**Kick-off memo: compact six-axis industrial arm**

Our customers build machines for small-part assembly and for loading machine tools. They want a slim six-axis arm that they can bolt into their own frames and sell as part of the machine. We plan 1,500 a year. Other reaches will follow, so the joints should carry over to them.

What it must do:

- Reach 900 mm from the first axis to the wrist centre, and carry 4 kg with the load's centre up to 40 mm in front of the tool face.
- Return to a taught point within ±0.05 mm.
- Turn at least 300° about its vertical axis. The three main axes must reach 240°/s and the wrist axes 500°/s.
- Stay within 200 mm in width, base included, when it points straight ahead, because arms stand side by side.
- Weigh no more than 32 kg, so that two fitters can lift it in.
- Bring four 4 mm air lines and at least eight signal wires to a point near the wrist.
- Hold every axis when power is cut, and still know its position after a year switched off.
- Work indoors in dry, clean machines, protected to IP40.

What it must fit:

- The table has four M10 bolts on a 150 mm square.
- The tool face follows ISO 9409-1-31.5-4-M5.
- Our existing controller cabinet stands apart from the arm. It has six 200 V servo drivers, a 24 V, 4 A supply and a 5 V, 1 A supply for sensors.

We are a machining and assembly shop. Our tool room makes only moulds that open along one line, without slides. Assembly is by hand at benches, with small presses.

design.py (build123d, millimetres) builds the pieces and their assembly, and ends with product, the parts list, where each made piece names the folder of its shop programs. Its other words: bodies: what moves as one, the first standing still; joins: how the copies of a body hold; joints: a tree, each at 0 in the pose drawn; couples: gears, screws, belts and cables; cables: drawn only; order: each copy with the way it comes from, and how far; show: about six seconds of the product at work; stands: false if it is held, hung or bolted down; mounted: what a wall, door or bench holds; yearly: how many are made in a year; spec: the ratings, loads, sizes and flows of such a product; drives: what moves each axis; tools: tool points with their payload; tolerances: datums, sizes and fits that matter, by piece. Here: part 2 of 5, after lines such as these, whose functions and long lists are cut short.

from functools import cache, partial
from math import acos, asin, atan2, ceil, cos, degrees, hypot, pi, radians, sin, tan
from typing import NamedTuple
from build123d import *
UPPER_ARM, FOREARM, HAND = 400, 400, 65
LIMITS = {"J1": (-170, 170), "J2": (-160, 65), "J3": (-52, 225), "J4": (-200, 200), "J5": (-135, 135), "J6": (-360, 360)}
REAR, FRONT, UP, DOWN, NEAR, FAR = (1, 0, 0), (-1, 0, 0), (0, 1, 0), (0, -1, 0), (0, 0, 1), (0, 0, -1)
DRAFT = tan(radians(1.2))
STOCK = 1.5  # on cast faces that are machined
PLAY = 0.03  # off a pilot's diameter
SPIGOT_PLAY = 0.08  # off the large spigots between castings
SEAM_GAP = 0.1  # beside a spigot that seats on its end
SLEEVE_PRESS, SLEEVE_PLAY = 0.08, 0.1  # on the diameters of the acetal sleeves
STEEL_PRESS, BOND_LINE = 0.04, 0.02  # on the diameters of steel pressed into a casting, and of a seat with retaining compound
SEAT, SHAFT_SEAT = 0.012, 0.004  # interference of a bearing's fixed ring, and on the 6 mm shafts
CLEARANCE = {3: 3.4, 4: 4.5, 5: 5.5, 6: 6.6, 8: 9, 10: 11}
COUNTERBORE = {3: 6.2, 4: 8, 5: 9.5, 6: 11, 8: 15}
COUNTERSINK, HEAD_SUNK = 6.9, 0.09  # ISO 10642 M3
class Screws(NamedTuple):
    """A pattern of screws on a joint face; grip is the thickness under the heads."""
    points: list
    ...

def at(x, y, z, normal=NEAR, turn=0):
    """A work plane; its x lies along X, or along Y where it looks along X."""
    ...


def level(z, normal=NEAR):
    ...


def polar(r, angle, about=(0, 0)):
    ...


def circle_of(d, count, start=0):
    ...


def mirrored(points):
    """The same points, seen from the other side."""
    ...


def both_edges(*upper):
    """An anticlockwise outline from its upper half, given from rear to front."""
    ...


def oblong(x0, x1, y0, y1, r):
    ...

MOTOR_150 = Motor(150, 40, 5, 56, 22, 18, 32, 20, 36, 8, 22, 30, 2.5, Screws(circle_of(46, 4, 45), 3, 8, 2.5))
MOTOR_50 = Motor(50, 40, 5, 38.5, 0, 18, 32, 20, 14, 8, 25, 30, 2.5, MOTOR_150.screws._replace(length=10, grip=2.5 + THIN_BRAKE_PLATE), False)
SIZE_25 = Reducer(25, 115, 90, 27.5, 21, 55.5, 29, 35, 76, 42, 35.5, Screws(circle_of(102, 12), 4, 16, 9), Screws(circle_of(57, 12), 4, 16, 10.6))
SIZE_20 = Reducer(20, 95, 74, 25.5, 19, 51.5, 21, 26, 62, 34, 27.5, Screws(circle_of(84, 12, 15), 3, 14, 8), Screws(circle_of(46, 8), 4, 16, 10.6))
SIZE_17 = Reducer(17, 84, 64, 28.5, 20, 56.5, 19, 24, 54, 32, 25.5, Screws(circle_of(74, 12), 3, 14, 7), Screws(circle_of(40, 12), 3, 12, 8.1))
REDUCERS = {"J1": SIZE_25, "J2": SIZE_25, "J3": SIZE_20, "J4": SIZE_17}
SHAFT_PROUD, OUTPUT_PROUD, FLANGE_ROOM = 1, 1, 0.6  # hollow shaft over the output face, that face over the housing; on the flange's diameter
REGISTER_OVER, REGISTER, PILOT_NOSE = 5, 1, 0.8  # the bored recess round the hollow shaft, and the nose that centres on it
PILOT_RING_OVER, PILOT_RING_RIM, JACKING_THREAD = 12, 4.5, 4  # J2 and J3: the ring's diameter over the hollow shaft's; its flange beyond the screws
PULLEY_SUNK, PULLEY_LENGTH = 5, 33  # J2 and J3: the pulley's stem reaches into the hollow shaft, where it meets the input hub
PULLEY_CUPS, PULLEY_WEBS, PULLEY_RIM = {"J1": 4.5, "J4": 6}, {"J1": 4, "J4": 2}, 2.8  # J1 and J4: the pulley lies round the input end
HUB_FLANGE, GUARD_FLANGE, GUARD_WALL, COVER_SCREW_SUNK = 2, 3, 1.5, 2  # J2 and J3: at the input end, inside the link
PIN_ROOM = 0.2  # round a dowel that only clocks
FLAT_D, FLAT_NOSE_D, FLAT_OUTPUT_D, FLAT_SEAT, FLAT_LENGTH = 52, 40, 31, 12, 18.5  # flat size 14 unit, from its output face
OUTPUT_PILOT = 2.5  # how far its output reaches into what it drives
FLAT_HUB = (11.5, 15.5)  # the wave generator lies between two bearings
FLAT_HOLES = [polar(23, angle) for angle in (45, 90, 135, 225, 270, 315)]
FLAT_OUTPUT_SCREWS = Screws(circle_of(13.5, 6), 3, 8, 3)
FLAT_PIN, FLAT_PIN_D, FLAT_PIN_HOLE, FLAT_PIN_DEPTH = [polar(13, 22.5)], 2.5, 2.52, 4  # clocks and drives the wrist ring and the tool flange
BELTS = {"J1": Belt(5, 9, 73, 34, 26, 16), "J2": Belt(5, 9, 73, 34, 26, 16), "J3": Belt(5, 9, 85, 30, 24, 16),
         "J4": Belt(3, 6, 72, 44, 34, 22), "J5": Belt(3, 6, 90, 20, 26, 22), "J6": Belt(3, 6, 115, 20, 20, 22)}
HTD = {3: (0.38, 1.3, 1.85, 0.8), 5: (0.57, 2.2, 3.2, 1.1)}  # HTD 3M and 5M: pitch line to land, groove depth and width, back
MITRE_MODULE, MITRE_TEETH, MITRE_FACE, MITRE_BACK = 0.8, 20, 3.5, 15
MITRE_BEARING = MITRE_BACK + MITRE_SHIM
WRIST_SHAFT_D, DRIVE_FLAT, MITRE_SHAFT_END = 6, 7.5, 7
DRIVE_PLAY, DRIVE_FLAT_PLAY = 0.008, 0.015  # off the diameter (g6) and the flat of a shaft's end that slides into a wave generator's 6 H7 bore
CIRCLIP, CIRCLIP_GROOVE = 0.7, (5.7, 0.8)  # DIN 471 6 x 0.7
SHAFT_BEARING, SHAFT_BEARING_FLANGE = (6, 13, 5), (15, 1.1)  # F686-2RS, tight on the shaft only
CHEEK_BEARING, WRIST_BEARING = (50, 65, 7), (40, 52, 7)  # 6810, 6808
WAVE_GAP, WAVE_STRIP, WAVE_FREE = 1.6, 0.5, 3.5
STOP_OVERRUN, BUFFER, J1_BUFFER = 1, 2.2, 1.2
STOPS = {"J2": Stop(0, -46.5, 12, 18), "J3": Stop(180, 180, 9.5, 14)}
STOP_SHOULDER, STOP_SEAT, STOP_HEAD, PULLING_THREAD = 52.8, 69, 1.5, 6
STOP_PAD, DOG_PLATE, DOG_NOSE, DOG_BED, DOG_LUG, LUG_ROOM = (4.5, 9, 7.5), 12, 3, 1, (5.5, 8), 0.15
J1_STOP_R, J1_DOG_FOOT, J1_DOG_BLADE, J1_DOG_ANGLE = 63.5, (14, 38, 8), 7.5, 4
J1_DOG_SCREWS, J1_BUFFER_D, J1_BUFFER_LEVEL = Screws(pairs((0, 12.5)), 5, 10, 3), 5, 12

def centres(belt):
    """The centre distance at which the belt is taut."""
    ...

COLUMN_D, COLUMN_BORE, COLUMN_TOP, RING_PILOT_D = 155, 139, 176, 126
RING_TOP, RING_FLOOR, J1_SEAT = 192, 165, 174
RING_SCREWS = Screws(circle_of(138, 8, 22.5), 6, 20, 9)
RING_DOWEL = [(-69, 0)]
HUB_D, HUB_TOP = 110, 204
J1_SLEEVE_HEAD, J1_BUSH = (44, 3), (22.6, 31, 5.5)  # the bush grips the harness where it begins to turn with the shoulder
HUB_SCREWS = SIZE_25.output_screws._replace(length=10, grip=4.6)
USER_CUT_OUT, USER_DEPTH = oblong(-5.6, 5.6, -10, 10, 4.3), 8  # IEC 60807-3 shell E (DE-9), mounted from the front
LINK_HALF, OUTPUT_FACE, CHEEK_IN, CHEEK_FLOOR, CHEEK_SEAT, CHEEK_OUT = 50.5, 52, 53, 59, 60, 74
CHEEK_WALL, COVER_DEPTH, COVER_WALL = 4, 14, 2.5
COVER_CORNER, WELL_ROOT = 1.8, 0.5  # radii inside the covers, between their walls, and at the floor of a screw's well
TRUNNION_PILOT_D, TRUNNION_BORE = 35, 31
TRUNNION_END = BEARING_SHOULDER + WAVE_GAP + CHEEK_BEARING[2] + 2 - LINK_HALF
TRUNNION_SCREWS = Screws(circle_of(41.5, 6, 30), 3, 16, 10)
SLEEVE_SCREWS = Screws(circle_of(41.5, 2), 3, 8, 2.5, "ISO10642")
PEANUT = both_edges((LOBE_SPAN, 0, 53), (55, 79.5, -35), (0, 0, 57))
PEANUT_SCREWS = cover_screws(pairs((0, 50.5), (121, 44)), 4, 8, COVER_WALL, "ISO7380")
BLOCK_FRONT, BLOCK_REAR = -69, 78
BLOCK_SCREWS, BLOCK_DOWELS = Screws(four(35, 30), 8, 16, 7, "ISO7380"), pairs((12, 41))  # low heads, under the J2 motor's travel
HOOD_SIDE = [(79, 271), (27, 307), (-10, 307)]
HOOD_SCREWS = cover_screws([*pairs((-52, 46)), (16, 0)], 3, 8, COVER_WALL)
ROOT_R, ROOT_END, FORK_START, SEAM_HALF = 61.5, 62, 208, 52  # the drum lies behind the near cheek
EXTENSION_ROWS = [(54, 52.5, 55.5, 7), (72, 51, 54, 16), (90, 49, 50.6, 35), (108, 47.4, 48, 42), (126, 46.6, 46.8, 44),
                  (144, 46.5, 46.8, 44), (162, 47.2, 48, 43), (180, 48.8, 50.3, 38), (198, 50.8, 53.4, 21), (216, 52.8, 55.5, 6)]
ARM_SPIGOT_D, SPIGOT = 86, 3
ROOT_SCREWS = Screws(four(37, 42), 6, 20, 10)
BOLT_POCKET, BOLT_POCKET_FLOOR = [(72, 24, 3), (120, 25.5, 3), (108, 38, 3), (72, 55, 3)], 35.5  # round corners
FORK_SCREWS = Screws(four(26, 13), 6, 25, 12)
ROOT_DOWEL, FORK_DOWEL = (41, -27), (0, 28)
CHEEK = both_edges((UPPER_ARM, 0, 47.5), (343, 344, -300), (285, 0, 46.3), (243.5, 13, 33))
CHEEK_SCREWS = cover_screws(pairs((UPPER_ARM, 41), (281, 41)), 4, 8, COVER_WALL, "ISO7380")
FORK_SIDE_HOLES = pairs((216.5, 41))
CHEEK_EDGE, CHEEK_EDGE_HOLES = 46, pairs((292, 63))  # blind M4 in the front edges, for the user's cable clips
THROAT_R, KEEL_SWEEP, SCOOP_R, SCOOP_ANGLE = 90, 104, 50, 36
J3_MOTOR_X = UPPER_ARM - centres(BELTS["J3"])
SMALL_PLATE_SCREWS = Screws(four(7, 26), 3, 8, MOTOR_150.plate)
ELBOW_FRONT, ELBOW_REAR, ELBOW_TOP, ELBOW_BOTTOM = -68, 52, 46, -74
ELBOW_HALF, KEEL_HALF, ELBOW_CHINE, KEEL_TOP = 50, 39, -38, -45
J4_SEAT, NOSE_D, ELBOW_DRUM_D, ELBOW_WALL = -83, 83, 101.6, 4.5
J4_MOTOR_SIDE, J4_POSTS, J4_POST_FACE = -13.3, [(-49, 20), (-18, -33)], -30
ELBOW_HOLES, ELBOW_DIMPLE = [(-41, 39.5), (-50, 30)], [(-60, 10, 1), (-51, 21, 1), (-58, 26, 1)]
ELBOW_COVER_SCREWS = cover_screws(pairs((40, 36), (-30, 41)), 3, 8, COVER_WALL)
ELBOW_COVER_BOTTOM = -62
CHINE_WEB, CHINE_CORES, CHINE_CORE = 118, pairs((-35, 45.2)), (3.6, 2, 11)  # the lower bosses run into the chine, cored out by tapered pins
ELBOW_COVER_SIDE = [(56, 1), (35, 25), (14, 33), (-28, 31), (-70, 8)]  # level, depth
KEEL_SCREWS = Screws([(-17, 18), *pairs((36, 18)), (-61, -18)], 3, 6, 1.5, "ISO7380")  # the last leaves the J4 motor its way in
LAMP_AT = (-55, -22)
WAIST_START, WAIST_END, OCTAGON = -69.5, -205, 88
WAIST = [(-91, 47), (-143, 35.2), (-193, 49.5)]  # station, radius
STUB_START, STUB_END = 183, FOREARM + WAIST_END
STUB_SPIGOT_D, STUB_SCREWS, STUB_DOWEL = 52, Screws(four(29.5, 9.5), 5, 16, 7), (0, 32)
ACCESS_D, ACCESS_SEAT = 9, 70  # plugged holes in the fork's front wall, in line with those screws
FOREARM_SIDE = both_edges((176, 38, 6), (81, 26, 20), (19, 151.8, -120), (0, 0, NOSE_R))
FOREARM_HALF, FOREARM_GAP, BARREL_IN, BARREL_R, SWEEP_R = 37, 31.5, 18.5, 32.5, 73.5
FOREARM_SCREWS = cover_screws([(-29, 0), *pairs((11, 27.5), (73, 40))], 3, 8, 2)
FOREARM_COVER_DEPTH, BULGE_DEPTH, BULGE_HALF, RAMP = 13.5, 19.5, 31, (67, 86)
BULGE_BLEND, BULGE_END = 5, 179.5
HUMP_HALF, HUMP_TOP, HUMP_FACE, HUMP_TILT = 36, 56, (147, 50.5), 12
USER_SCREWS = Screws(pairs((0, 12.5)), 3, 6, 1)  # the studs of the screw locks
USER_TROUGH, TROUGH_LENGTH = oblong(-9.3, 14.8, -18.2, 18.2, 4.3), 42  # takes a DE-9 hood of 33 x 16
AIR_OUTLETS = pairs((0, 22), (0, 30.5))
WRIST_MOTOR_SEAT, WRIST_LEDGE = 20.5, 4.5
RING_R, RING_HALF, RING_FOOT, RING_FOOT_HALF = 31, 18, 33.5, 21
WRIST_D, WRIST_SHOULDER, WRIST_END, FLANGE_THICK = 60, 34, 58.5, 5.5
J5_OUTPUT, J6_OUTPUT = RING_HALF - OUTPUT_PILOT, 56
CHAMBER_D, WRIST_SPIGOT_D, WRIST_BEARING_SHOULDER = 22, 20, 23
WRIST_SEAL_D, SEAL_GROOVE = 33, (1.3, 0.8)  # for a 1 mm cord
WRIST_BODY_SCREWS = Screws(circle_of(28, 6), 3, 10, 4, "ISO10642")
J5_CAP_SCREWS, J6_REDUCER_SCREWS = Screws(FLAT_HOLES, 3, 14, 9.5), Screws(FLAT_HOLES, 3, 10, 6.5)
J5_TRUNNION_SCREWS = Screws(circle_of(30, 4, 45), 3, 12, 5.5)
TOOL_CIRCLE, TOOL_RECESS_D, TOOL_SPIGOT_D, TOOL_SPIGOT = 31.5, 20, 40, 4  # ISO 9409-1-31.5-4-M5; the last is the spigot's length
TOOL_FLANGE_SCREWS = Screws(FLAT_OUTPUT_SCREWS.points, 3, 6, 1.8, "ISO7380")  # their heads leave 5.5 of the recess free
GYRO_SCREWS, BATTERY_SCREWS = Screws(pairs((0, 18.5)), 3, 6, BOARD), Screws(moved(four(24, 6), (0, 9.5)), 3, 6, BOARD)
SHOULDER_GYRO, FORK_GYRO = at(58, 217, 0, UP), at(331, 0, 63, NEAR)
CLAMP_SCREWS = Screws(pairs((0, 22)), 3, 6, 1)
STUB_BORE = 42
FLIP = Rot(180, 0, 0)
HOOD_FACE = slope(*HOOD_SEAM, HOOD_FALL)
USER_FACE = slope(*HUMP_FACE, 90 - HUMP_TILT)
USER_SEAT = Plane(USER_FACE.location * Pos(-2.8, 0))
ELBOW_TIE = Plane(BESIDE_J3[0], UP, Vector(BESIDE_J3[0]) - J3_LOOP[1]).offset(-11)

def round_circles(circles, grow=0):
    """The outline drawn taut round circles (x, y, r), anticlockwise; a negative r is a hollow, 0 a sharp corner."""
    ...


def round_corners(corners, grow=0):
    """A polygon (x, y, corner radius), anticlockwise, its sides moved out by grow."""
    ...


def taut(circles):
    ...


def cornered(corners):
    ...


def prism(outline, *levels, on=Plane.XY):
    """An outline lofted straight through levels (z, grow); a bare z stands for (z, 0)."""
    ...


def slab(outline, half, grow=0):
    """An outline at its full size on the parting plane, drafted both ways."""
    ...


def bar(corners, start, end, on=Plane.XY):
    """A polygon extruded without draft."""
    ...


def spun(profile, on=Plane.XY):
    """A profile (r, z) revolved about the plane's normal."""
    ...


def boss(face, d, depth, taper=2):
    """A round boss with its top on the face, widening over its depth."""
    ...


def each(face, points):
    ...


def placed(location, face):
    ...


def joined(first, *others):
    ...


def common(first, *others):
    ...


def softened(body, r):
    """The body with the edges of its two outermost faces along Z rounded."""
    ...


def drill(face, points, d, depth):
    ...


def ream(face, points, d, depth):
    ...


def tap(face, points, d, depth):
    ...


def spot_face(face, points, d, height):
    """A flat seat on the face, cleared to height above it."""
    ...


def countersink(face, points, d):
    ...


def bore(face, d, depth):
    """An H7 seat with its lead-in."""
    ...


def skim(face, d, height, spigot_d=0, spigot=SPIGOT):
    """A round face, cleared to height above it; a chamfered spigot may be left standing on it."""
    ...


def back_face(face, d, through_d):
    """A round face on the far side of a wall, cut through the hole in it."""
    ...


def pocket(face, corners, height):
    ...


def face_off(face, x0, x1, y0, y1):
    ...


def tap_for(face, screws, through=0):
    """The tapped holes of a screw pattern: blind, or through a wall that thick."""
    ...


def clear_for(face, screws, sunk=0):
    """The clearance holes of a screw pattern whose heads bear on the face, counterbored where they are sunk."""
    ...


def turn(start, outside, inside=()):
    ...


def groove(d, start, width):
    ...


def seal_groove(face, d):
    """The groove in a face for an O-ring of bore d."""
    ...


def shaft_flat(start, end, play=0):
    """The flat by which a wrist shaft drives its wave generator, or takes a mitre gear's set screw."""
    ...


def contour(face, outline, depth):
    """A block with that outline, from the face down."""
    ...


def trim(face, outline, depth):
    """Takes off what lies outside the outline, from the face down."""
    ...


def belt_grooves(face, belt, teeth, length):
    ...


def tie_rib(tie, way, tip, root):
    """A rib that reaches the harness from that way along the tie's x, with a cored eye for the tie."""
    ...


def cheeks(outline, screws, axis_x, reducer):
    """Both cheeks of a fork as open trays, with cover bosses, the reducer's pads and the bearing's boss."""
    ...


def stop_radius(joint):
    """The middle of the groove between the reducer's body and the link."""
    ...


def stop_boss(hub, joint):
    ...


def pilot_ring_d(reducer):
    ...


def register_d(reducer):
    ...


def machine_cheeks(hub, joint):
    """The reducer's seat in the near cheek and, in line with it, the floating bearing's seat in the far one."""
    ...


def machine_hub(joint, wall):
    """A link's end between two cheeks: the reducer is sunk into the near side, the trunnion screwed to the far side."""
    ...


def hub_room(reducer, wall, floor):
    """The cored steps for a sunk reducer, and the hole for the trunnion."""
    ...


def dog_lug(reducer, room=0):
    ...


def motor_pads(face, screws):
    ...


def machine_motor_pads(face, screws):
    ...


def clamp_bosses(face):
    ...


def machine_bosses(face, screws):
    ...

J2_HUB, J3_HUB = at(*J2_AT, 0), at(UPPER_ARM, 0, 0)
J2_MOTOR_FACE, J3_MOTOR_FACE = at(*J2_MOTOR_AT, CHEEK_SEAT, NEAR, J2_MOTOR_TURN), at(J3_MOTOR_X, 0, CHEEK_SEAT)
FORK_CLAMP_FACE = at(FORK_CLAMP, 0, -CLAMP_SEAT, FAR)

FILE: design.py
def arm_section(x, high, wide, r):
    lean = wide * DRAFT
    corners = [(high, 0, 0), (high - lean, wide, r), (lean - high, wide, r), (-high, 0, 0), (lean - high, -wide, r), (high - lean, -wide, r)]
    return at(x, 0, 0, REAR).location * round_corners(corners)


@cache
def upper_extension_skin():
    with BuildPart() as extension:
        add(Solid.make_loft([arm_section(*row) for row in EXTENSION_ROWS]))
        add(slab(cornered(oblong(ROOT_END - 2.6, FORK_START + 5.5, -70, 70, 0)), LINK_HALF), mode=Mode.INTERSECT)
        for low, high in ((27, 70), (-70, -27)):  # the bolt pockets are cast, and then milled to size
            rough = cornered(oblong(BOLT_POCKET[0][0] + STOCK, 112, low, high, 3))
            add([prism(rough, (way * (BOLT_POCKET_FLOOR + STOCK), -0.5), way * 52) for way in (1, -1)], mode=Mode.SUBTRACT)
    return extension.part


CABLE_SLOT = oblong(-17, 17, -38, 12, 16)  # between extension and fork


@cache
def upper_extension_room():
    along = at(0, 0, 0, REAR)
    with BuildPart() as room:
        add(spun([(0, 52), (36.5, 52), (36.5, 105), (40.5, 128), (40.5, 165), (43, 190), (39, 194.5), (0, 194.5)], along))
        add(bar(CABLE_SLOT, 185, FORK_START + 10, along))
        for x, y in ((31, 17), (2, 32)):  # bays between the bolt pockets
            add(prism(taut(oblong(-x, x, -y, y, 12)), (ROOT_END + 5, -8), ROOT_END + 10, 92, (112, -8), on=along))
    return room.part


def make_upper_arm_extension():
    lower, upper = at(ROOT_END, 0, 0, FRONT), at(FORK_START, 0, 0, REAR)
    with BuildPart() as extension:
        add(upper_extension_skin())
        add(upper_extension_room(), mode=Mode.SUBTRACT)
        face_off(lower, -54, 54, -53, 53)
        bore(lower, ARM_SPIGOT_D, SPIGOT + 0.5)
        drill(lower, ROOT_SCREWS.points, CLEARANCE[ROOT_SCREWS.d], ROOT_SCREWS.grip + 1)
        ream(lower, [(ROOT_DOWEL[0], -ROOT_DOWEL[1])], 5, 7)
        spot_face(at(FORK_START - FORK_SCREWS.grip, 0, 0, FRONT), FORK_SCREWS.points, 12, 3)
        skim(upper, 150, 7, ARM_SPIGOT_D)
        drill(upper.offset(SPIGOT), FORK_SCREWS.points, CLEARANCE[FORK_SCREWS.d], FORK_SCREWS.grip + SPIGOT + 1)
        ream(upper.offset(SPIGOT), [FORK_DOWEL], 5, 7)
        for floor in (at(0, 0, BOLT_POCKET_FLOOR), at(0, 0, -BOLT_POCKET_FLOOR, FAR)):
            pocket(floor, BOLT_POCKET, 17)
            pocket(floor, [(x, -y, r) for x, y, r in BOLT_POCKET[::-1]], 17)
    return extension.part


def throat(grow, half):
    """What elbow and forearm sweep out of the upper arm fork, between its cheeks."""
    scoops = [Solid.make_cylinder(SCOOP_R + grow, 220, Plane((UPPER_ARM, 0, 0), NEAR, (*polar(1, 180 + way * SCOOP_ANGLE), 0))) for way in (1, -1)]
    drums = [boss(at(UPPER_ARM, 0, z), 2 * (r + grow), 2 * z, 0) for r, z in ((THROAT_R, half), (KEEL_SWEEP, KEEL_HALF + 3 + grow))]
    return drums + scoops


FORK_SIDE = both_edges((330, 46, 0), (FORK_START - 2.6, SEAM_HALF + 0.2, 0))


@cache
def upper_fork_skin():
    with BuildPart() as fork:
        add(softened(slab(cornered(FORK_SIDE), LINK_HALF), 4))
        add(slab(taut(CHEEK), CHEEK_IN, CHEEK_OUT * DRAFT))
        for sweep in throat(0, 60):
            add(sweep, mode=Mode.SUBTRACT)
        add(cheeks(taut(CHEEK), CHEEK_SCREWS, UPPER_ARM, SIZE_20))
        add(motor_pads(J3_MOTOR_FACE, SMALL_PLATE_SCREWS) + clamp_bosses(FORK_CLAMP_FACE))
        add([boss(place, 8, 6) for place in each(FORK_GYRO.offset(1), GYRO_SCREWS.points)])
        add(stop_boss(J3_HUB, "J3"))
        x, z = CHEEK_EDGE_HOLES[0]
        add([prism(cornered(oblong(x - 9, x + 5, CHEEK_EDGE - 12, CHEEK_EDGE - 2, 2)), (way * CHEEK_IN + way * 4, 0.3), way * (z + 5)) for way in (1, -1)])
    return fork.part


@cache
def upper_fork_room():
    window = MOTOR_150.frame / 2 + 1
    with BuildPart() as room:
        add(softened(bar(both_edges((320, 37, 4), (FORK_START + 14, 45, 6)), -45, 45), 3))
        for sweep in throat(5, 60):
            add(sweep, mode=Mode.SUBTRACT)
        add(bar(CABLE_SLOT, FORK_START - 8, FORK_START + 20, at(0, 0, 0, REAR)))
        add(bar(oblong(J3_MOTOR_X - window - 1, J3_MOTOR_X + 37, -window, window, 5), 30, 64))
        add(bar(oblong(FORK_START + 16, J3_MOTOR_X + 37, -window, window, 8), -64, -30))
    return room.part


def make_upper_arm_fork():
    end, seat = at(FORK_START + SEAM_GAP, 0, 0, FRONT), at(FORK_START + SPIGOT, 0, 0, FRONT)
    with BuildPart() as fork:
        add(upper_fork_skin())
        add(upper_fork_room(), mode=Mode.SUBTRACT)
        for side in (Location(), FLIP):
            rim = placed(side, at(0, 0, CHEEK_OUT))
            face_off(rim, 208, 448, -48, 48)
            tap_for(rim, CHEEK_SCREWS)
            tap(placed(side, at(0, 0, LINK_HALF)), FORK_SIDE_HOLES, 8, 12)
        tap(at(0, CHEEK_EDGE, 0, UP), CHEEK_EDGE_HOLES, 4, 7)
        machine_cheeks(J3_HUB, "J3")
        machine_motor_pads(J3_MOTOR_FACE, SMALL_PLATE_SCREWS)
        machine_bosses(FORK_GYRO, GYRO_SCREWS)
        machine_bosses(FORK_CLAMP_FACE, CLAMP_SCREWS)
        face_off(end, -54, 54, -53, 53)
        bore(end, ARM_SPIGOT_D, SPIGOT - SEAM_GAP)
        tap_for(seat, FORK_SCREWS, through=11)
        ream(seat, mirrored([FORK_DOWEL]), 5, 6.5)
    return fork.part


def elbow_section(top, bottom):
    """The elbow seen from behind, as (level, side)."""
    return both_edges((top + 1, 0, 0), (top, ELBOW_HALF, 4), (ELBOW_CHINE, ELBOW_HALF, 2), (KEEL_TOP, KEEL_HALF, 2), (bottom, KEEL_HALF, 1), (bottom - 0.8, 0, 0))


@cache
def elbow_skin():
    with BuildPart() as elbow:
        add(bar(elbow_section(ELBOW_TOP, ELBOW_BOTTOM - STOCK), ELBOW_FRONT - 5, ELBOW_REAR + 5, at(0, 0, 0, REAR)))
        plan = both_edges((60, 60, 0), (ELBOW_FRONT + 9, 60, 0), (ELBOW_FRONT + 1, 42, 4), (ELBOW_FRONT, 0, 0))
        add(bar(plan, -90, 60, at(0, 0, 0, UP)), mode=Mode.INTERSECT)
        add(boss(at(J4_SEAT - 5, 0, 0, FRONT), NOSE_D, 25, 0))
        add(slab(cornered(oblong(J4_SEAT - 2.4, ELBOW_REAR + 2.6, -90, 60, 0)), 60), mode=Mode.INTERSECT)
        r = ELBOW_DRUM_D / 2
        add(spun([(0, -LINK_HALF), (r, -LINK_HALF), (r + LINK_HALF * DRAFT, 0), (r, LINK_HALF), (0, LINK_HALF)]))
        add(boss(at(0, 0, -LINK_HALF - STOCK, FAR), CHEEK_BEARING[0] + 6, 4))
        for way, side in ((1, NEAR), (-1, FAR)):  # seats of the optional J3 stops
            add(boss(at(*ELBOW_HOLES[0], way * LINK_HALF, side), 14, LINK_HALF, 1.2))
            add(boss(at(*ELBOW_HOLES[1], way * LINK_HALF, side), 11, 6))
            add(prism(cornered(ELBOW_DIMPLE), (way * (ELBOW_HALF - 2), -0.6), way * LINK_HALF), mode=Mode.SUBTRACT)
    return elbow.part


@cache
def elbow_room():
    along, keel, floor = at(0, 0, 0, REAR), KEEL_HALF - ELBOW_WALL, ELBOW_BOTTOM + ELBOW_WALL
    section = [(41.5, -43, 4), (41.5, 26, 4), (-47, 26, 2), (-53, keel, 2), (floor, keel, 3), (floor, -keel, 3), (-42, -keel, 3), (-36.5, -43, 3)]
    hatch = [(16, -42, 4), (35, -34, 4), (35, 25.8, 4), (-57, 25.8, 4), (-57, -31, 4), (-30, -34, 4), (-22, -42, 4)]
    with BuildPart() as room:
        add(bar(section, ELBOW_FRONT + 6, ELBOW_REAR - 5, along))
        add(boss(level(26), ELBOW_DRUM_D - 2 * ELBOW_WALL, 69, 0))
        add(bar(hatch, ELBOW_REAR - 10, ELBOW_REAR + 7, along))
        for x, near in ((-22.5, keel - 0.3), (32, 13)):  # the J4 motor and its plate pass through the keel
            add(bar(oblong(-56, x, -near, keel - 0.3, 3), ELBOW_BOTTOM - 6, -60, at(0, 0, 0, UP)))
        add(bar(oblong(-61.5, -52.5, -32, 21, 4), 20, 37))
        add(hub_room(SIZE_20, 7, -42))
        add(boss(at(J4_SEAT - 7, 0, 0, FRONT), SIZE_17.body_d - 2 * STOCK, 32, 0))
        (low, near), (high, far) = J4_POSTS
        for ledge in (oblong(low - 4.5, low + 4.5, near - 4.5, 40, 3), oblong(high - 4.5, high + 4.5, -48, far + 4.5, 3)):
            add(bar(ledge, J4_POST_FACE - 11, J4_POST_FACE - 1.5, along), mode=Mode.SUBTRACT)
        add([boss(place, 8, 4) for place in each(along.offset(J4_POST_FACE + 1), J4_POSTS)], mode=Mode.SUBTRACT)
        add([boss(place, 10, 20, 0) for place in each(along.offset(ELBOW_REAR + 9), ELBOW_COVER_SCREWS.points)], mode=Mode.SUBTRACT)
        add([boss(at(x, y, -36), 11, 10) for x, y in ELBOW_HOLES] + [boss(LAMP_FACE, 16, 8, 0)], mode=Mode.SUBTRACT)
        add(tie_rib(ELBOW_TIE, 1, 7, ELBOW_TOP), mode=Mode.SUBTRACT)
    return room.part


J4_PLATE_SCREWS = Screws(J4_POSTS, 3, 8, MOTOR_50.plate)
LAMP_FACE = at(LAMP_AT[0], ELBOW_TOP, LAMP_AT[1], UP)


def make_elbow():
    nose, back, keel = at(J4_SEAT, 0, 0, FRONT), at(ELBOW_REAR, 0, 0, REAR), at(0, ELBOW_BOTTOM, 0, DOWN)
    with BuildPart() as elbow:
        add(elbow_skin())
        add(elbow_room(), mode=Mode.SUBTRACT)
        machine_hub("J3", 7)
        for way, side in ((1, NEAR), (-1, FAR)):
            for (x, y), d in zip(ELBOW_HOLES, (8, 5)):
                tap(at(x, y, way * LINK_HALF, side), [(0, 0)], d, 9)
        face_off(nose, -43, 43, -43, 43)
        bore(nose, SIZE_17.body_d, SIZE_17.depth + 1)
        tap_for(nose, SIZE_17.flange_screws)
        face_off(back, -78, 50, -52, 52)
        tap_for(back, ELBOW_COVER_SCREWS)
        machine_bosses(at(J4_POST_FACE, 0, 0, REAR), J4_PLATE_SCREWS)
        face_off(keel, -70, 57, -41, 41)
        tap_for(keel, KEEL_SCREWS, through=ELBOW_WALL + 0.5)
        spot_face(LAMP_FACE, [(0, 0)], 13, 3)
        tap(LAMP_FACE, [(0, 0)], 8, 11)
    return elbow.part


def octagon(start, end):
    """The forearm's section at its seam: a round with four flats."""
    return slab(cornered(oblong(start, end, -OCTAGON / 2 - 0.3, OCTAGON / 2 + 0.3, 0)), OCTAGON / 2)


@cache
def forearm_extension_skin():
    (_, rear_r), _, (_, front_r) = WAIST
    with BuildPart() as extension:
        with BuildSketch():
            with BuildLine():
                ThreePointArc(*WAIST)
                Polyline(WAIST[2], (WAIST_END - 5, front_r), (WAIST_END - 5, 0), (WAIST_START + 5, 0), (WAIST_START + 5, rear_r), WAIST[0])
            make_face()
        revolve(axis=Axis.X)
        round_end = slab(cornered(oblong(WAIST[1][0] - 5, WAIST_START + 2.5, -60, 60, 0)), 60)
        add(joined(octagon(WAIST_END - 2.5, WAIST[1][0] + 5), round_end), mode=Mode.INTERSECT)
    return extension.part


J4_OUTPUT = J4_SEAT - SIZE_17.height
J4_WEB = J4_OUTPUT - SIZE_17.output_screws.grip
J4_SLEEVE_D, J4_SLEEVE_HEAD, J4_SKIRT_D = 25, 2, 86
J4_SLEEVE_SCREWS = Screws(SIZE_17.output_screws.points[::6], 3, 14, SIZE_17.output_screws.grip + J4_SLEEVE_HEAD)  # two of the output's


@cache
def forearm_extension_room():
    neck, web, skirt = J4_SLEEVE_D / 2 - STOCK, J4_OUTPUT + PILOT_NOSE + STOCK, J4_SKIRT_D / 2 - 1
    return spun([(0, WAIST_END - 7), (24.5, WAIST_END - 7), (24.5, -191), (38, -187), (32, -162), (30.8, -143), (31.8, -126), (33.5, -116), (30, J4_WEB - STOCK),
                 (neck, J4_WEB - STOCK), (neck, web), (35, web), (41, J4_SEAT - 11.5), (skirt, J4_SEAT - 8), (skirt, WAIST_START + 7), (0, WAIST_START + 7)],
                at(0, 0, 0, REAR))


def make_forearm_extension():
    front, web, output = at(WAIST_END, 0, 0, FRONT), at(J4_WEB, 0, 0, FRONT), at(J4_OUTPUT, 0, 0, REAR)
    with BuildPart() as extension:
        add(forearm_extension_skin())
        add(forearm_extension_room(), mode=Mode.SUBTRACT)
        face_off(at(WAIST_START, 0, 0, REAR), -48, 48, -48, 48)
        skim(at(J4_SEAT - 8.5, 0, 0, REAR), J4_SKIRT_D, WAIST_START - J4_SEAT + 9)
        skim(output, SIZE_17.body_d + 4, 3, register_d(SIZE_17), PILOT_NOSE)
        bore(output.offset(PILOT_NOSE), J4_SLEEVE_D, 11)
        drill(output, SIZE_17.output_screws.points, CLEARANCE[3], 10)
        face_off(front, -46, 46, -46, 46)
        bore(front, STUB_SPIGOT_D, SPIGOT + 0.5)
        tap_for(front, STUB_SCREWS)
        ream(front, [STUB_DOWEL], 4, 6)
        skim(web, 48, 3)
    return extension.part


ACCESS_FACE = at(ACCESS_SEAT, 0, 0, FRONT)
WRIST_MOTOR_FACES = {"J5": at(centres(BELTS["J5"]), 0, WRIST_MOTOR_SEAT), "J6": at(centres(BELTS["J6"]), 0, -WRIST_MOTOR_SEAT, FAR)}


@cache
def forearm_fork_skin():
    half, barrel = FOREARM_HALF + STOCK, BARREL_IN - STOCK
    hump = [(HUMP_FACE[0] - 4.2, 40, 0), (STUB_START - 1.5, 40, 0), (STUB_START - 1.5, HUMP_TOP + 0.6, 9), (HUMP_FACE[0] - 0.6, HUMP_TOP + 0.6, 1)]
    with BuildPart() as fork:
        add(slab(taut(FOREARM_SIDE), half, FOREARM_HALF * DRAFT))
        add(softened(slab(cornered(hump), HUMP_HALF), 0.9))
        add(common(boss(at(STUB_END + 8, 0, 0, REAR), 2 * WAIST[2][1], 35, 0), octagon(STUB_START - 3, STUB_END + 5.5)))
        with BuildSketch(Plane.XZ):  # what the wrist sweeps, round the two barrels
            Polygon((0, barrel), (0, -barrel), (BARREL_R, -barrel), (BARREL_R, -FOREARM_GAP), (SWEEP_R, -FOREARM_GAP),
                    (SWEEP_R, FOREARM_GAP), (BARREL_R, FOREARM_GAP), (BARREL_R, barrel), align=None)
            fillet(vertices().group_by(Axis.X)[-1], 10)
        revolve(axis=Axis.Z, mode=Mode.SUBTRACT)
    return fork.part


@cache
def forearm_fork_room():
    r = FLAT_NOSE_D / 2 - STOCK
    with BuildPart() as room:
        add(softened(bar(both_edges((STUB_END - 8.5, 37, 4), (165, 40, 10), (SWEEP_R + 4, 41, 4)), -31.5, 31.5), 3))
        add(bar(oblong(SWEEP_R + 4.4, STUB_START - 5, -33, 33, 5), -42, 42))
        add(bar(oblong(HUMP_FACE[0] + 6, 173, 30, HUMP_TOP - 3.5, 3), -33, 33))
        add(bar(oblong(160, STUB_START - 5.5, 30, HUMP_TOP - 4, 6), -29, 29))
        add(boss(at(STUB_END + 10, 0, 0, REAR), STUB_BORE, 24, 0))
        add(bar(oblong(-15.5, -4, -22, 22, 2), -4, 34, USER_FACE), mode=Mode.SUBTRACT)  # under the trough for the user's plug
        for face in WRIST_MOTOR_FACES.values():  # ledges for the motor plates
            add([bar(oblong(-13, 13, y, y + 24, 2), -WRIST_LEDGE, STOCK, face) for y in (21, -45)], mode=Mode.SUBTRACT)
        add(spun([(0, -42), (r + 4.5, -42), (r + 3.5, 0), (r - 0.5, 0), (r, 29), (FLAT_D / 2 - 2, 29), (FLAT_D / 2 - 1.5, 42), (0, 42)]))
    return room.part

def make_forearm_fork():
    near, far, end = at(0, 0, FOREARM_HALF), at(0, 0, -FOREARM_HALF, FAR), at(STUB_END, 0, 0, REAR)
    with BuildPart() as fork:
        add(forearm_fork_skin())
        add(forearm_fork_room(), mode=Mode.SUBTRACT)
        for side, motor in zip((near, far), WRIST_MOTOR_FACES.values()):
            pocket(side, oblong(-42, STUB_START, -58, 58, 10.5), 9)
            tap_for(side, FOREARM_SCREWS)
            pocket(motor, oblong(-18, 18, -32.5, 32.5, 4.5), 3)
            tap_for(motor, SMALL_PLATE_SCREWS, through=WRIST_LEDGE)
        seat = at(0, 0, J5_OUTPUT + FLAT_SEAT)
        bore(near, FLAT_D, FOREARM_HALF - J5_OUTPUT - FLAT_SEAT)
        bore(seat, FLAT_NOSE_D + 0.5, 11)
        tap_for(seat, J5_CAP_SCREWS)
        skim(at(0, 0, 1 - BARREL_IN, FAR), WRIST_BEARING[1] - 4, 21)
        bore(far, WRIST_BEARING[1], FOREARM_HALF - WRIST_BEARING_SHOULDER)
        for barrel in (level(BARREL_IN), level(-BARREL_IN, FAR)):
            back_face(barrel, 2 * BARREL_R + 2, FLAT_NOSE_D)
        skim(end, 104, 7, STUB_SPIGOT_D)
        drill(end, STUB_SCREWS.points, CLEARANCE[STUB_SCREWS.d], STUB_SCREWS.grip + 2)
        back_face(end.offset(-STUB_SCREWS.grip), 71.5, STUB_BORE - 1)
        spot_face(ACCESS_FACE, STUB_SCREWS.points, ACCESS_D + 3, 8)
        drill(ACCESS_FACE, STUB_SCREWS.points, ACCESS_D, 9)
        ream(end, mirrored([STUB_DOWEL]), 4, STUB_SCREWS.grip + 0.5)
        pocket(USER_SEAT, USER_TROUGH, TROUGH_LENGTH)
        pocket(USER_FACE, oblong(-4.8, 12, -42, 42, 4.5), 4)
        tap(USER_FACE, AIR_OUTLETS, 5, 8)
        tap_for(USER_SEAT, USER_SCREWS, through=6.5)
        pocket(USER_SEAT.offset(-USER_DEPTH - 0.5), USER_CUT_OUT, USER_DEPTH + 4.5)
    return fork.part


# ================================================================ moulded covers: the outside and the hollow, over the seam at z = 0
def eased(hollow, r):
    """A cover's hollow with its sharp edges above the seam rounded."""
    hollow, normals = hollow.solid(), {}
    for face in hollow.faces():
        for edge in face.edges():
            normals.setdefault(edge, []).append(face.normal_at(edge @ 0.5))
    return hollow.fillet(r, [edge for edge, sides in normals.items() if (edge @ 0.5).Z > 0 and sides[0].get_angle(sides[-1]) > 5])


def wells(screws, d, wall, outward=()):
    """Recesses for the screw heads, or with wall the bosses round them; outward gives the angles at which they open through the rim."""
    r, floor = d / 2 + wall, -2 if wall else screws.grip
    shapes = []
    for k, (x, y) in enumerate(screws.points):
        if k < len(outward):
            shapes.append(prism(taut([(x, y, r), (*polar(12, outward[k], (x, y)), r + 1)]), floor, (42, 1)))
        else:
            shapes.append(spun([(0, floor), (r, floor), (r + 1, 42), (0, 42)], at(x, y, 0)))
    return shapes if wall else [well.fillet(WELL_ROOT, well.faces().sort_by(Axis.Z)[0].edges()) for well in shapes]


def dished(outline, wall, lean, edge):
    """A flat-topped cover with a leaning rim; with wall, its hollow."""
    low, high = -1 if wall else 0, COVER_DEPTH - wall
    body = prism(outline, (low, -wall * 1.05 - lean * low / COVER_DEPTH), (high, -wall * 1.05 - lean * high / COVER_DEPTH))
    return body.fillet(edge - wall * 0.7, body.faces().sort_by(Axis.Z)[-1].edges())


def shoulder_cover_form(wall=0):
    return dished(taut(PEANUT), wall, 4.5, 3).cut(*wells(PEANUT_SCREWS, 9.5, wall * 0.8, (90, -90, 73, -73)))


def arm_cover_form(wall=0):
    low, high = -1 if wall else 0, COVER_DEPTH - wall
    wires = []
    for z in (low, high):  # the lower end slopes more than the sides
        rise = z / COVER_DEPTH
        circles = [(x + 7 * rise * (x < 250), y, r) for x, y, r in CHEEK]
        wires.append(Pos(-UPPER_ARM, 0, z) * round_circles(circles, -wall * 1.1 - 4 * rise))
    body = Solid.make_loft(wires, ruled=True)
    body = body.fillet(3 - wall * 0.7, body.faces().sort_by(Axis.Z)[-1].edges())
    return body.cut(*wells(ARM_COVER_SCREWS, 9, wall * 0.8, (90, -90, 90, -90)))


ARM_COVER_SCREWS = CHEEK_SCREWS._replace(points=[(x - UPPER_ARM, y) for x, y in CHEEK_SCREWS.points])


def forearm_cover_form(wall=0):
    low, front, bulge = -1 if wall else 0, FOREARM_COVER_DEPTH - wall, BULGE_DEPTH - wall
    rim = taut(FOREARM_SIDE)
    with BuildPart() as form:
        blend, end = BULGE_BLEND - wall, BULGE_END - wall
        steps = [(-40, -5, 0), (end + 5, -5, 0), (end, bulge, blend), (RAMP[1], bulge, blend), (RAMP[0], front, BULGE_BLEND + wall), (-40, front, 0)]
        add(bar(steps, -60, 60, Plane.XZ))
        edge = BULGE_HALF - wall * 0.4
        add(bar([(-edge - 27, bulge - 25, 0), (edge + 27, bulge - 25, 0), (edge - 5.4, bulge + 5, 0), (5.4 - edge, bulge + 5, 0)], -50, 200, Plane.YZ),
            mode=Mode.INTERSECT)
        if wall:
            add(eased(form.part, wall), mode=Mode.REPLACE)
        add(prism(rim, (low, -wall - low * 0.08), (20, -wall - 1.6)), mode=Mode.INTERSECT)
        if wall:
            add(eased(form.part, 0.75 * wall), mode=Mode.REPLACE)
        add(wells(FOREARM_SCREWS, 6.6, wall * 0.8, (180, 90, -90, 100, -100)), mode=Mode.SUBTRACT)
    return form.part


def hood_form(wall=0):
    """The shoulder's rear cover carries on the walls of the block under it."""
    level = Plane(HOOD_FACE.location.inverse())
    plan = both_edges((BLOCK_REAR, 27, 3), (60.3, CHEEK_IN - 0.2, 3), (-20, CHEEK_IN - 0.2, 0))
    with BuildPart() as form:
        add(bar([(-10, 230, 0), (79, 230, 0), *((x, y - wall * 1.15, 3 * (x == 27)) for x, y in HOOD_SIDE)], -60, 60, level))
        add(prism(cornered(plan), (230, 0.6 - wall), (320, -2 - wall), on=placed(level.location, at(0, 0, 0, UP))), mode=Mode.INTERSECT)
        add(prism(cornered(oblong(-66, 40, -70, 70, 0)), (-1 if wall else 0, -wall), (40, -wall - 2)), mode=Mode.INTERSECT)
        add(wells(HOOD_SCREWS, 7, wall * 0.8, (90, -90, 0)), mode=Mode.SUBTRACT)
    return form.part


def elbow_cover_form(wall=0):
    rim = both_edges((ELBOW_TOP, ELBOW_HALF, 5), (ELBOW_CHINE, ELBOW_HALF, 2), (KEEL_TOP, KEEL_HALF, 2), (ELBOW_COVER_BOTTOM, KEEL_HALF, 3))
    side = [(-70, -9, 0), (56, -9, 0), *((x, z, 12 * (z > 20)) for x, z in ELBOW_COVER_SIDE)]
    with BuildPart() as form:
        add(prism(cornered(rim), (-1 if wall else 0, -wall), (41, -wall - 5)))
        add(prism(cornered(side), (-60, -wall), (60, -wall), on=Plane.XZ), mode=Mode.INTERSECT)
        add(prism(cornered([(-60, -9, 0), (60, -9, 0), (60, 24, 0), (0, 52, 0), (-60, 24, 0)]), (-80, -wall), (60, -wall), on=Plane.YZ), mode=Mode.INTERSECT)
        if wall:
            add(eased(form.part, COVER_CORNER), mode=Mode.REPLACE)
        add(wells(ELBOW_COVER_SCREWS, 7, wall * 0.8, (0, 0, CHINE_WEB, -CHINE_WEB) if wall else (0, 0)), mode=Mode.SUBTRACT)
    return form.part


def chine_cores():
    mouth, tip, depth = CHINE_CORE
    pin = spun([(0, -1), (mouth / 2, -1), (tip / 2, depth), (0, depth)])
    pin = pin.fillet(0.4 * tip, pin.faces().sort_by(Axis.Z)[-1].edges())
    return [Pos(x, y) * pin for x, y in CHINE_CORES]


def cover_hollow(form, wall):
    """The bosses blend into the walls with half the wall's thickness."""
    return eased(form(wall), wall / 2)


def cover_holes(screws):
    r = CLEARANCE[screws.d] / 2
    return [spun([(0, -3), (r, -3), (r + 0.15, 4), (0, 4)], at(x, y, 0)) for x, y in screws.points]


def cover(form, screws, cores=()):
    with BuildPart() as shell:
        add(form())
        add(cover_hollow(form, screws.grip), mode=Mode.SUBTRACT)
        add([*cover_holes(screws), *cores], mode=Mode.SUBTRACT)
    return shell.part


def make_shoulder_cover():
    return cover(shoulder_cover_form, PEANUT_SCREWS)


def make_upper_arm_cover():
    return cover(arm_cover_form, ARM_COVER_SCREWS)


def make_forearm_cover():
    return cover(forearm_cover_form, FOREARM_SCREWS)


def make_shoulder_rear_cover():
    return cover(hood_form, HOOD_SCREWS)


def make_elbow_rear_cover():
    return cover(elbow_cover_form, ELBOW_COVER_SCREWS, chine_cores())


# ================================================================ turned and milled pieces, along z
def make_j1_ring():
    seat, top, (wide, long, sunk) = J1_SEAT - COLUMN_TOP, RING_TOP - COLUMN_TOP, J1_DOG_FOOT
    dog = at(J1_STOP_R, 0, top - sunk)
    with BuildPart() as ring:
        turn(RING_FLOOR - COLUMN_TOP, [(RING_PILOT_D - SPIGOT_PLAY, 0), (COLUMN_D, top)], [(SIZE_25.body_d, seat), (SIZE_25.flange_d + FLANGE_ROOM, top)])
        clear_for(level(RING_SCREWS.grip), RING_SCREWS, top - RING_SCREWS.grip)
        tap_for(level(seat), SIZE_25.flange_screws, through=J1_SEAT - RING_FLOOR)
        pocket(dog, oblong(-wide / 2 - 6, wide / 2 + 0.2, -long / 2, long / 2, 3.3), sunk)
        tap_for(dog, J1_DOG_SCREWS, through=top - sunk)
        drill(level(top), RING_DOWEL, 5 + PIN_ROOM, top + 1)
    return ring.part


J1_OUTPUT = J1_SEAT + SIZE_25.height


def make_j1_hub():
    top, (head_d, head) = HUB_TOP - J1_OUTPUT, J1_SLEEVE_HEAD
    with BuildPart() as hub:
        turn(-PILOT_NOSE, [(register_d(SIZE_25) - PLAY, 0), (HUB_D, top)], [(head_d - 8, top - head), (head_d, top)])
        clear_for(level(HUB_SCREWS.grip), HUB_SCREWS, top - HUB_SCREWS.grip)
        tap_for(level(top), BLOCK_SCREWS, through=top)
        ream(level(top), BLOCK_DOWELS, 5, top + 1)
    return hub.part


def make_j1_sleeve():
    """Its head is shut in between hub and shoulder."""
    head_d, head = J1_SLEEVE_HEAD
    with BuildPart() as sleeve:
        turn(-74, [(SIZE_25.bore - 2, J1_OUTPUT + SHAFT_PROUD + 1 - HUB_TOP), (head_d - 8 + SLEEVE_PRESS, -head), (head_d - 0.5, -0.2)],
             [(SIZE_25.bore - 5, -J1_BUSH[2]), (J1_BUSH[1], -0.2)])
    return sleeve.part


def make_j4_sleeve():
    head, web, ears = J4_SLEEVE_HEAD, J4_OUTPUT - J4_WEB, [(x, y, 3.6) for x, y in J4_SLEEVE_SCREWS.points]
    middle = (0, 0, J4_SLEEVE_D / 2 + 1.5)
    with BuildPart() as sleeve:
        turn(-69, [(SIZE_17.bore - 1, SHAFT_PROUD + 1 - web), (J4_SLEEVE_D - SLEEVE_PLAY, 0), (49, head)], [(SIZE_17.bore - 4, head)])
        trim(level(head), taut([ears[0], middle, ears[1], middle]), head + 0.3)
        drill(level(head), J4_SLEEVE_SCREWS.points, CLEARANCE[J4_SLEEVE_SCREWS.d], head + 0.5)
    return sleeve.part


def make_trunnion():
    seat_d = CHEEK_BEARING[0]
    with BuildPart() as trunnion:
        turn(-4, [(TRUNNION_PILOT_D - PLAY, 0), (seat_d + SEAT, TRUNNION_END - 2), (seat_d + 4, TRUNNION_END)], [(TRUNNION_BORE, TRUNNION_END)])
        clear_for(level(TRUNNION_SCREWS.grip), TRUNNION_SCREWS, TRUNNION_END - TRUNNION_SCREWS.grip)
        tap_for(level(TRUNNION_END), SLEEVE_SCREWS)
    return trunnion.part


def make_trunnion_sleeve():
    head = SLEEVE_SCREWS.grip
    with BuildPart() as sleeve:
        turn(-TRUNNION_END - 5, [(TRUNNION_BORE - SLEEVE_PLAY, 0), (CHEEK_BEARING[0] + 3, head)], [(TRUNNION_BORE - 3, head)])
        clear_for(level(head), SLEEVE_SCREWS)
        countersink(level(head), SLEEVE_SCREWS.points, COUNTERSINK)
    return sleeve.part


def pilot_ring(reducer):
    """Slipped in through the cheek once the link stands in the fork, it centres the reducer's output.

    The output's screws bear on its flange and hold it; two screws in the jacking threads lift it out.
    """
    screws = reducer.output_screws
    r, top = screws.points[0][0], OUTPUT_FACE + screws.grip
    with BuildPart() as ring:
        turn(OUTPUT_FACE - PILOT_NOSE, [(register_d(reducer) - PLAY, OUTPUT_FACE + 0.4), (pilot_ring_d(reducer) - PLAY, CHEEK_SEAT), (2 * (r + PILOT_RING_RIM), top)],
             [(reducer.shaft_d + 1, top)])
        drill(level(top), screws.points, CLEARANCE[screws.d], top - CHEEK_SEAT + 0.5)
        tap(level(top), circle_of(2 * r, 2, 180 / len(screws.points)), JACKING_THREAD, top - CHEEK_SEAT + 1.5)
    return ring.part


def make_j2_pilot_ring():
    return pilot_ring(SIZE_25)


def make_j3_pilot_ring():
    return pilot_ring(SIZE_20)


def stop_pin(joint):
    """Turned from quenched and tempered bar. Its point ends just over the heads of the reducer's screws; it is drawn by the thread in its head."""
    stop, screws, top = STOPS[joint], REDUCERS[joint].flange_screws, STOP_SEAT + STOP_HEAD
    with BuildPart() as pin:
        turn(OUTPUT_FACE - REDUCERS[joint].height + screws.grip + screws.d + 0.6,
             [(stop.point, STOP_SHOULDER), (stop.shank + STEEL_PRESS, STOP_SEAT), (stop.shank + 2, top)])
        tap(level(top), [(0, 0)], PULLING_THREAD, 9)
    return pin.part


def make_j2_stop_pin():
    return stop_pin("J2")


def make_j3_stop_pin():
    return stop_pin("J3")


def input_end(reducer):
    return level(reducer.height + SHAFT_PROUD - reducer.length, FAR)


def input_screws(reducer, grip):
    return Screws(circle_of(reducer.input_circle, 6), 3, grip + 4, grip, "ISO7380")


def rear_cover_screws(reducer):
    """Where the six screws of the unit's own rear cover lie, seen from the input end."""
    x, y = reducer.flange_screws.points[0]
    return mirrored(circle_of(0.86 * reducer.body_d, 6, degrees(atan2(y, x))))


def guard_screws(reducer):
    """Two of them are changed for longer ones."""
    return Screws(rear_cover_screws(reducer)[:3:2], 3, 10, GUARD_FLANGE, "ISO7380")


def shaft_guard(reducer):
    """Keeps the harness off the spinning input end in J2 and J3."""
    screws, inside, depth = guard_screws(reducer), reducer.input_d + 2.5, -input_end(reducer).origin.Z - reducer.depth + HUB_FLANGE + 2.5
    with BuildPart() as guard:
        turn(0, [(reducer.body_d, screws.grip), (inside + 2 * GUARD_WALL, depth + GUARD_WALL)])
        skim(level(depth, FAR), inside, depth)
        trim(level(0, FAR), taut([(0, 0, inside / 2 + GUARD_WALL + 0.5), *((x, y, 4) for x, y in mirrored(screws.points))]), screws.grip + 0.3)
        drill(level(0, FAR), mirrored(screws.points), CLEARANCE[screws.d], screws.grip + 0.5)
    return guard.part


def make_j2_shaft_guard():
    return shaft_guard(SIZE_25)


def make_j3_shaft_guard():
    return shaft_guard(SIZE_20)


def stem_screws(reducer):
    return Screws(circle_of(reducer.bore - 9, 4), 3, 35, PULLEY_LENGTH - 4)


def input_hub(reducer):
    """Screwed to the input end, it brings the drive back through the hollow shaft to the belt side."""
    tip = PULLEY_SUNK - reducer.length
    with BuildPart() as hub:
        turn(tip, [(reducer.bore - 1, -8), (reducer.bore - PLAY, 0), (reducer.input_d, HUB_FLANGE)])
        clear_for(level(HUB_FLANGE), input_screws(reducer, HUB_FLANGE))
        tap_for(level(tip, FAR), stem_screws(reducer))
    return hub.part


def make_j2_input_hub():
    return input_hub(SIZE_25)


def make_j3_input_hub():
    return input_hub(SIZE_20)


def tip_d(belt, teeth):
    return round(teeth * belt.pitch / pi - 2 * HTD[belt.pitch][0], 2)


def cup_pulley(joint):
    """Centred on the reducer's input end."""
    belt, reducer, cup, web = BELTS[joint], REDUCERS[joint], PULLEY_CUPS[joint], PULLEY_WEBS[joint]
    teeth = belt.width + 1.5
    end = teeth - cup + PULLEY_RIM
    with BuildPart() as wheel:
        turn(-cup, [(tip_d(belt, belt.driven), teeth - cup), (reducer.input_d + 5.5, end)], [(reducer.input_d, 0), (reducer.bore + 0.5, web), (reducer.input_d + 0.5, end)])
        belt_grooves(level(-cup, FAR), belt, belt.driven, teeth + 0.2)
        clear_for(level(0, FAR), input_screws(reducer, web))
    return wheel.part


def stem_pulley(joint):
    """It reaches through the cheek, and is centred in the bore of the hollow shaft."""
    belt, reducer, top = BELTS[joint], REDUCERS[joint], level(PULLEY_LENGTH)
    screws, teeth = stem_screws(reducer), belt.width + 1
    with BuildPart() as wheel:
        turn(0, [(reducer.bore - PLAY, PULLEY_LENGTH - teeth), (tip_d(belt, belt.driven), PULLEY_LENGTH)])
        belt_grooves(top, belt, belt.driven, teeth + 0.2)
        clear_for(level(screws.grip), screws, PULLEY_LENGTH - screws.grip)
    return wheel.part


def make_j1_pulley():
    return cup_pulley("J1")


def make_j2_pulley():
    return stem_pulley("J2")


def make_j3_pulley():
    return stem_pulley("J3")


def make_j4_pulley():
    return cup_pulley("J4")


def pulley_shaft(belt, start, collar, nose=()):
    """A wrist pulley in one piece with its shaft; z is measured from the forearm's middle plane."""
    first, last = (WRIST_MOTOR_SEAT + belt.offset + way * (belt.width + 1.2) / 2 for way in (-1, 1))
    with BuildPart() as shaft:
        turn(start, [*nose, (WRIST_SHAFT_D + SHAFT_SEAT, collar), (8, first), (tip_d(belt, belt.driven), last)])
        belt_grooves(level(last), belt, belt.driven, belt.width + 1.4)
    return shaft.part


J5_TRUNNION_END, J5_BEARING = 34.5, FLAT_HUB[1] + CIRCLIP_GROOVE[1]
HUB_NOSE = FLAT_HUB[0] - 4.5


def make_j5_input_shaft():
    tip, seat = J5_OUTPUT + HUB_NOSE, J5_OUTPUT + J5_BEARING
    with BuildPart() as shaft:
        add(pulley_shaft(BELTS["J5"], tip, seat + SHAFT_BEARING[2], [(WRIST_SHAFT_D - DRIVE_PLAY, seat - CIRCLIP_GROOVE[1] / 2)]))
        groove(CIRCLIP_GROOVE[0], J5_OUTPUT + FLAT_HUB[1], CIRCLIP_GROOVE[1])
        shaft_flat(tip - 4, tip + DRIVE_FLAT + 0.3, DRIVE_FLAT_PLAY)
    return shaft.part


def make_j6_cross_shaft():
    with BuildPart() as shaft:
        add(pulley_shaft(BELTS["J6"], MITRE_SHAFT_END, J5_TRUNNION_END + SHAFT_BEARING_FLANGE[1]))
        shaft_flat(MITRE_SHAFT_END - 4, MITRE_BACK - 0.5)
    return shaft.part


WRIST_FLOOR = J6_OUTPUT - FLAT_LENGTH


def make_j6_input_shaft():
    d, tip = WRIST_SHAFT_D + SHAFT_SEAT, J6_OUTPUT - HUB_NOSE
    with BuildPart() as shaft:
        turn(MITRE_SHAFT_END, [(d, WRIST_FLOOR + SHAFT_BEARING_FLANGE[1]), (8, J6_OUTPUT - FLAT_HUB[1] - 0.3), (WRIST_SHAFT_D - DRIVE_PLAY, tip)])
        shaft_flat(tip - DRIVE_FLAT - 0.3, tip + 4, DRIVE_FLAT_PLAY)
        shaft_flat(MITRE_SHAFT_END - 4, MITRE_BACK - 0.5)
    return shaft.part


def make_j5_cap():
    thick = J5_CAP_SCREWS.grip - J6_REDUCER_SCREWS.grip
    with BuildPart() as cap:
        turn(J5_BEARING + SHAFT_BEARING_FLANGE[1] - FLAT_LENGTH, [(20, 0), (FLAT_D - PLAY, thick)], [(SHAFT_BEARING[1] + BOND_LINE, thick)])
        drill(level(thick), FLAT_HOLES, CLEARANCE[3], thick + 0.5)
    return cap.part


CHAMBER_SEAL = MITRE_BACK + 0.9


def make_j5_trunnion():
    seat_d, lip = WRIST_BEARING[0], WRIST_BEARING_SHOULDER + WAVE_GAP + WRIST_BEARING[2]
    with BuildPart() as trunnion:
        turn(MITRE_BACK, [(CHAMBER_D - PLAY, RING_HALF), (seat_d + SEAT, lip), (seat_d + 3, J5_TRUNNION_END)],
             [(SHAFT_BEARING_FLANGE[0] + 1, MITRE_BEARING + SHAFT_BEARING_FLANGE[1]), (SHAFT_BEARING[1], J5_TRUNNION_END)])
        groove(CHAMBER_D - 1.6, CHAMBER_SEAL, 1.3)
        clear_for(level(RING_HALF + J5_TRUNNION_SCREWS.grip), J5_TRUNNION_SCREWS, J5_TRUNNION_END - RING_HALF - J5_TRUNNION_SCREWS.grip)
        spot_face(level(RING_HALF + 3), circle_of(27, 4), 9, J5_TRUNNION_END - RING_HALF - 3)  # lightening holes
    return trunnion.part


def make_wrist_ring():
    near, far, foot = level(RING_HALF), level(-RING_HALF, FAR), at(0, -RING_FOOT, 0, DOWN)
    floor = RING_HALF + J5_OUTPUT - FLAT_OUTPUT_SCREWS.grip
    with BuildPart() as ring:
        contour(near, taut([(0, 0, RING_R), (-RING_FOOT_HALF, 2 - RING_FOOT, 2), (RING_FOOT_HALF, 2 - RING_FOOT, 2)]), 2 * RING_HALF + 0.5)
        for side in (near, far):
            face_off(side, -35, 35, -37, 37)
        bore(near, FLAT_OUTPUT_D, OUTPUT_PILOT)
        clear_for(near.offset(-OUTPUT_PILOT), FLAT_OUTPUT_SCREWS)
        ream(near.offset(-OUTPUT_PILOT), FLAT_PIN, FLAT_PIN_HOLE, FLAT_PIN_DEPTH + 0.3)
        bore(far, CHAMBER_D, floor)
        tap_for(far, J5_TRUNNION_SCREWS)
        bore(foot, WRIST_SPIGOT_D, RING_FOOT - 4.5)
        tap_for(foot, WRIST_BODY_SCREWS)
    return ring.part


def make_wrist_body():
    floor = level(WRIST_FLOOR)
    with BuildPart() as body:
        turn(MITRE_BEARING + SHAFT_BEARING_FLANGE[1], [(WRIST_SPIGOT_D - PLAY, RING_FOOT), (2 * BARREL_IN, WRIST_SHOULDER), (WRIST_D, WRIST_END)],
             [(SHAFT_BEARING[1], WRIST_FLOOR), (FLAT_D, WRIST_END)])
        clear_for(floor, WRIST_BODY_SCREWS)
        countersink(floor, WRIST_BODY_SCREWS.points, COUNTERSINK)
        seal_groove(level(RING_FOOT, FAR), WRIST_SEAL_D)
        tap_for(floor, J6_REDUCER_SCREWS, through=WRIST_FLOOR - WRIST_SHOULDER)
    return body.part


def make_tool_flange():
    """Bolt circle, spigot, recess and pin hole are those of ISO 9409-1-31.5-4-M5, with three more M5 holes."""
    face, seat, (pin, *holes) = level(HAND), J6_OUTPUT + TOOL_FLANGE_SCREWS.grip, circle_of(TOOL_CIRCLE, 8)
    with BuildPart() as flange:
        turn(J6_OUTPUT - OUTPUT_PILOT, [(44, HAND - FLANGE_THICK), (WRIST_D, HAND - TOOL_SPIGOT), (TOOL_SPIGOT_D - PLAY, HAND)],
             [(FLAT_OUTPUT_D, J6_OUTPUT), (8, seat), (TOOL_RECESS_D, HAND)])
        clear_for(level(seat), TOOL_FLANGE_SCREWS)
        ream(level(J6_OUTPUT, FAR), FLAT_PIN, FLAT_PIN_HOLE, FLAT_PIN_DEPTH + 0.3)
        tap(face, holes, 5, 6)
        ream(face, [pin], 5, 6)
    return flange.part


def dog_angle(joint):
    """Half the angle of a stop dog, which fills what the range leaves of a turn."""
    low, high = LIMITS[joint]
    return 180 - (high - low) / 2 - STOP_OVERRUN - degrees(asin((BUFFER + STOPS[joint].point / 2) / stop_radius(joint)))


def dog_height(joint):
    return REDUCERS[joint].height - REDUCERS[joint].flange_screws.grip


def dog_screws(joint):
    """Those screws of the reducer's flange that also hold the dog; their heads are sunk."""
    screws, middle = REDUCERS[joint].flange_screws, Vector(polar(1, STOPS[joint].middle))
    under = [point for point in screws.points if middle.get_angle(Vector(point)) < dog_angle(joint) - 10]
    return Screws(under, screws.d, 25, REDUCERS[joint].height - screws.d)


def dog_outline(joint):
    reducer, stop = REDUCERS[joint], STOPS[joint]
    half, bed = dog_angle(joint) + degrees(DOG_BED / stop_radius(joint)), stop.point / 2 + 0.25
    with BuildSketch() as dog:
        with BuildLine():
            inside, outside = [CenterArc((0, 0), r, stop.middle - half, 2 * half) for r in (reducer.body_d / 2 + 0.5, (reducer.flange_d + FLANGE_ROOM) / 2 - LUG_ROOM)]
            Line(inside @ 0, outside @ 0)
            Line(inside @ 1, outside @ 1)
        make_face()
        add(Rot(0, 0, stop.lug) * Face(round_corners(dog_lug(reducer))))
        with Locations([end * Pos(bed, 0) for end in dog_ends(joint)]):
            Circle(bed, mode=Mode.SUBTRACT)
    return dog.face().outer_wire()


def dog_ends(joint):
    """The middles of the dog's ends on its underside, x pointing away from the dog."""
    return [Rot(0, 0, STOPS[joint].middle + way * dog_angle(joint)) * Pos(stop_radius(joint), 0) * Rot(0, 0, way * 90) for way in (1, -1)]


def stop_dog(joint):
    screws, top, outline = dog_screws(joint), dog_height(joint), dog_outline(joint)
    seat, box = level(top - screws.d), outline.bounding_box()
    with BuildPart() as dog:
        extrude(Face(outline), DOG_PLATE, NEAR)
        if top < DOG_PLATE:
            face_off(level(top), box.min.X - 1, box.max.X + 1, box.min.Y - 1, box.max.Y + 1)
        spot_face(seat, screws.points, COUNTERBORE[screws.d], screws.d)
        for end in dog_ends(joint):
            pocket(placed(end, level(top - DOG_NOSE, FAR)), oblong(BUFFER - STOP_PAD[2], 7, -9.5, 9.5, 4.3), top - DOG_NOSE)
        drill(seat, screws.points, CLEARANCE[screws.d], top - screws.d + 0.5)
    return dog.part


def make_j2_stop_dog():
    return stop_dog("J2")


def make_j3_stop_dog():
    return stop_dog("J3")


def blade_half(x):
    """Half the thickness of a J1 dog's blade, x outward from its middle."""
    return (J1_STOP_R + x) * tan(radians(J1_DOG_ANGLE))
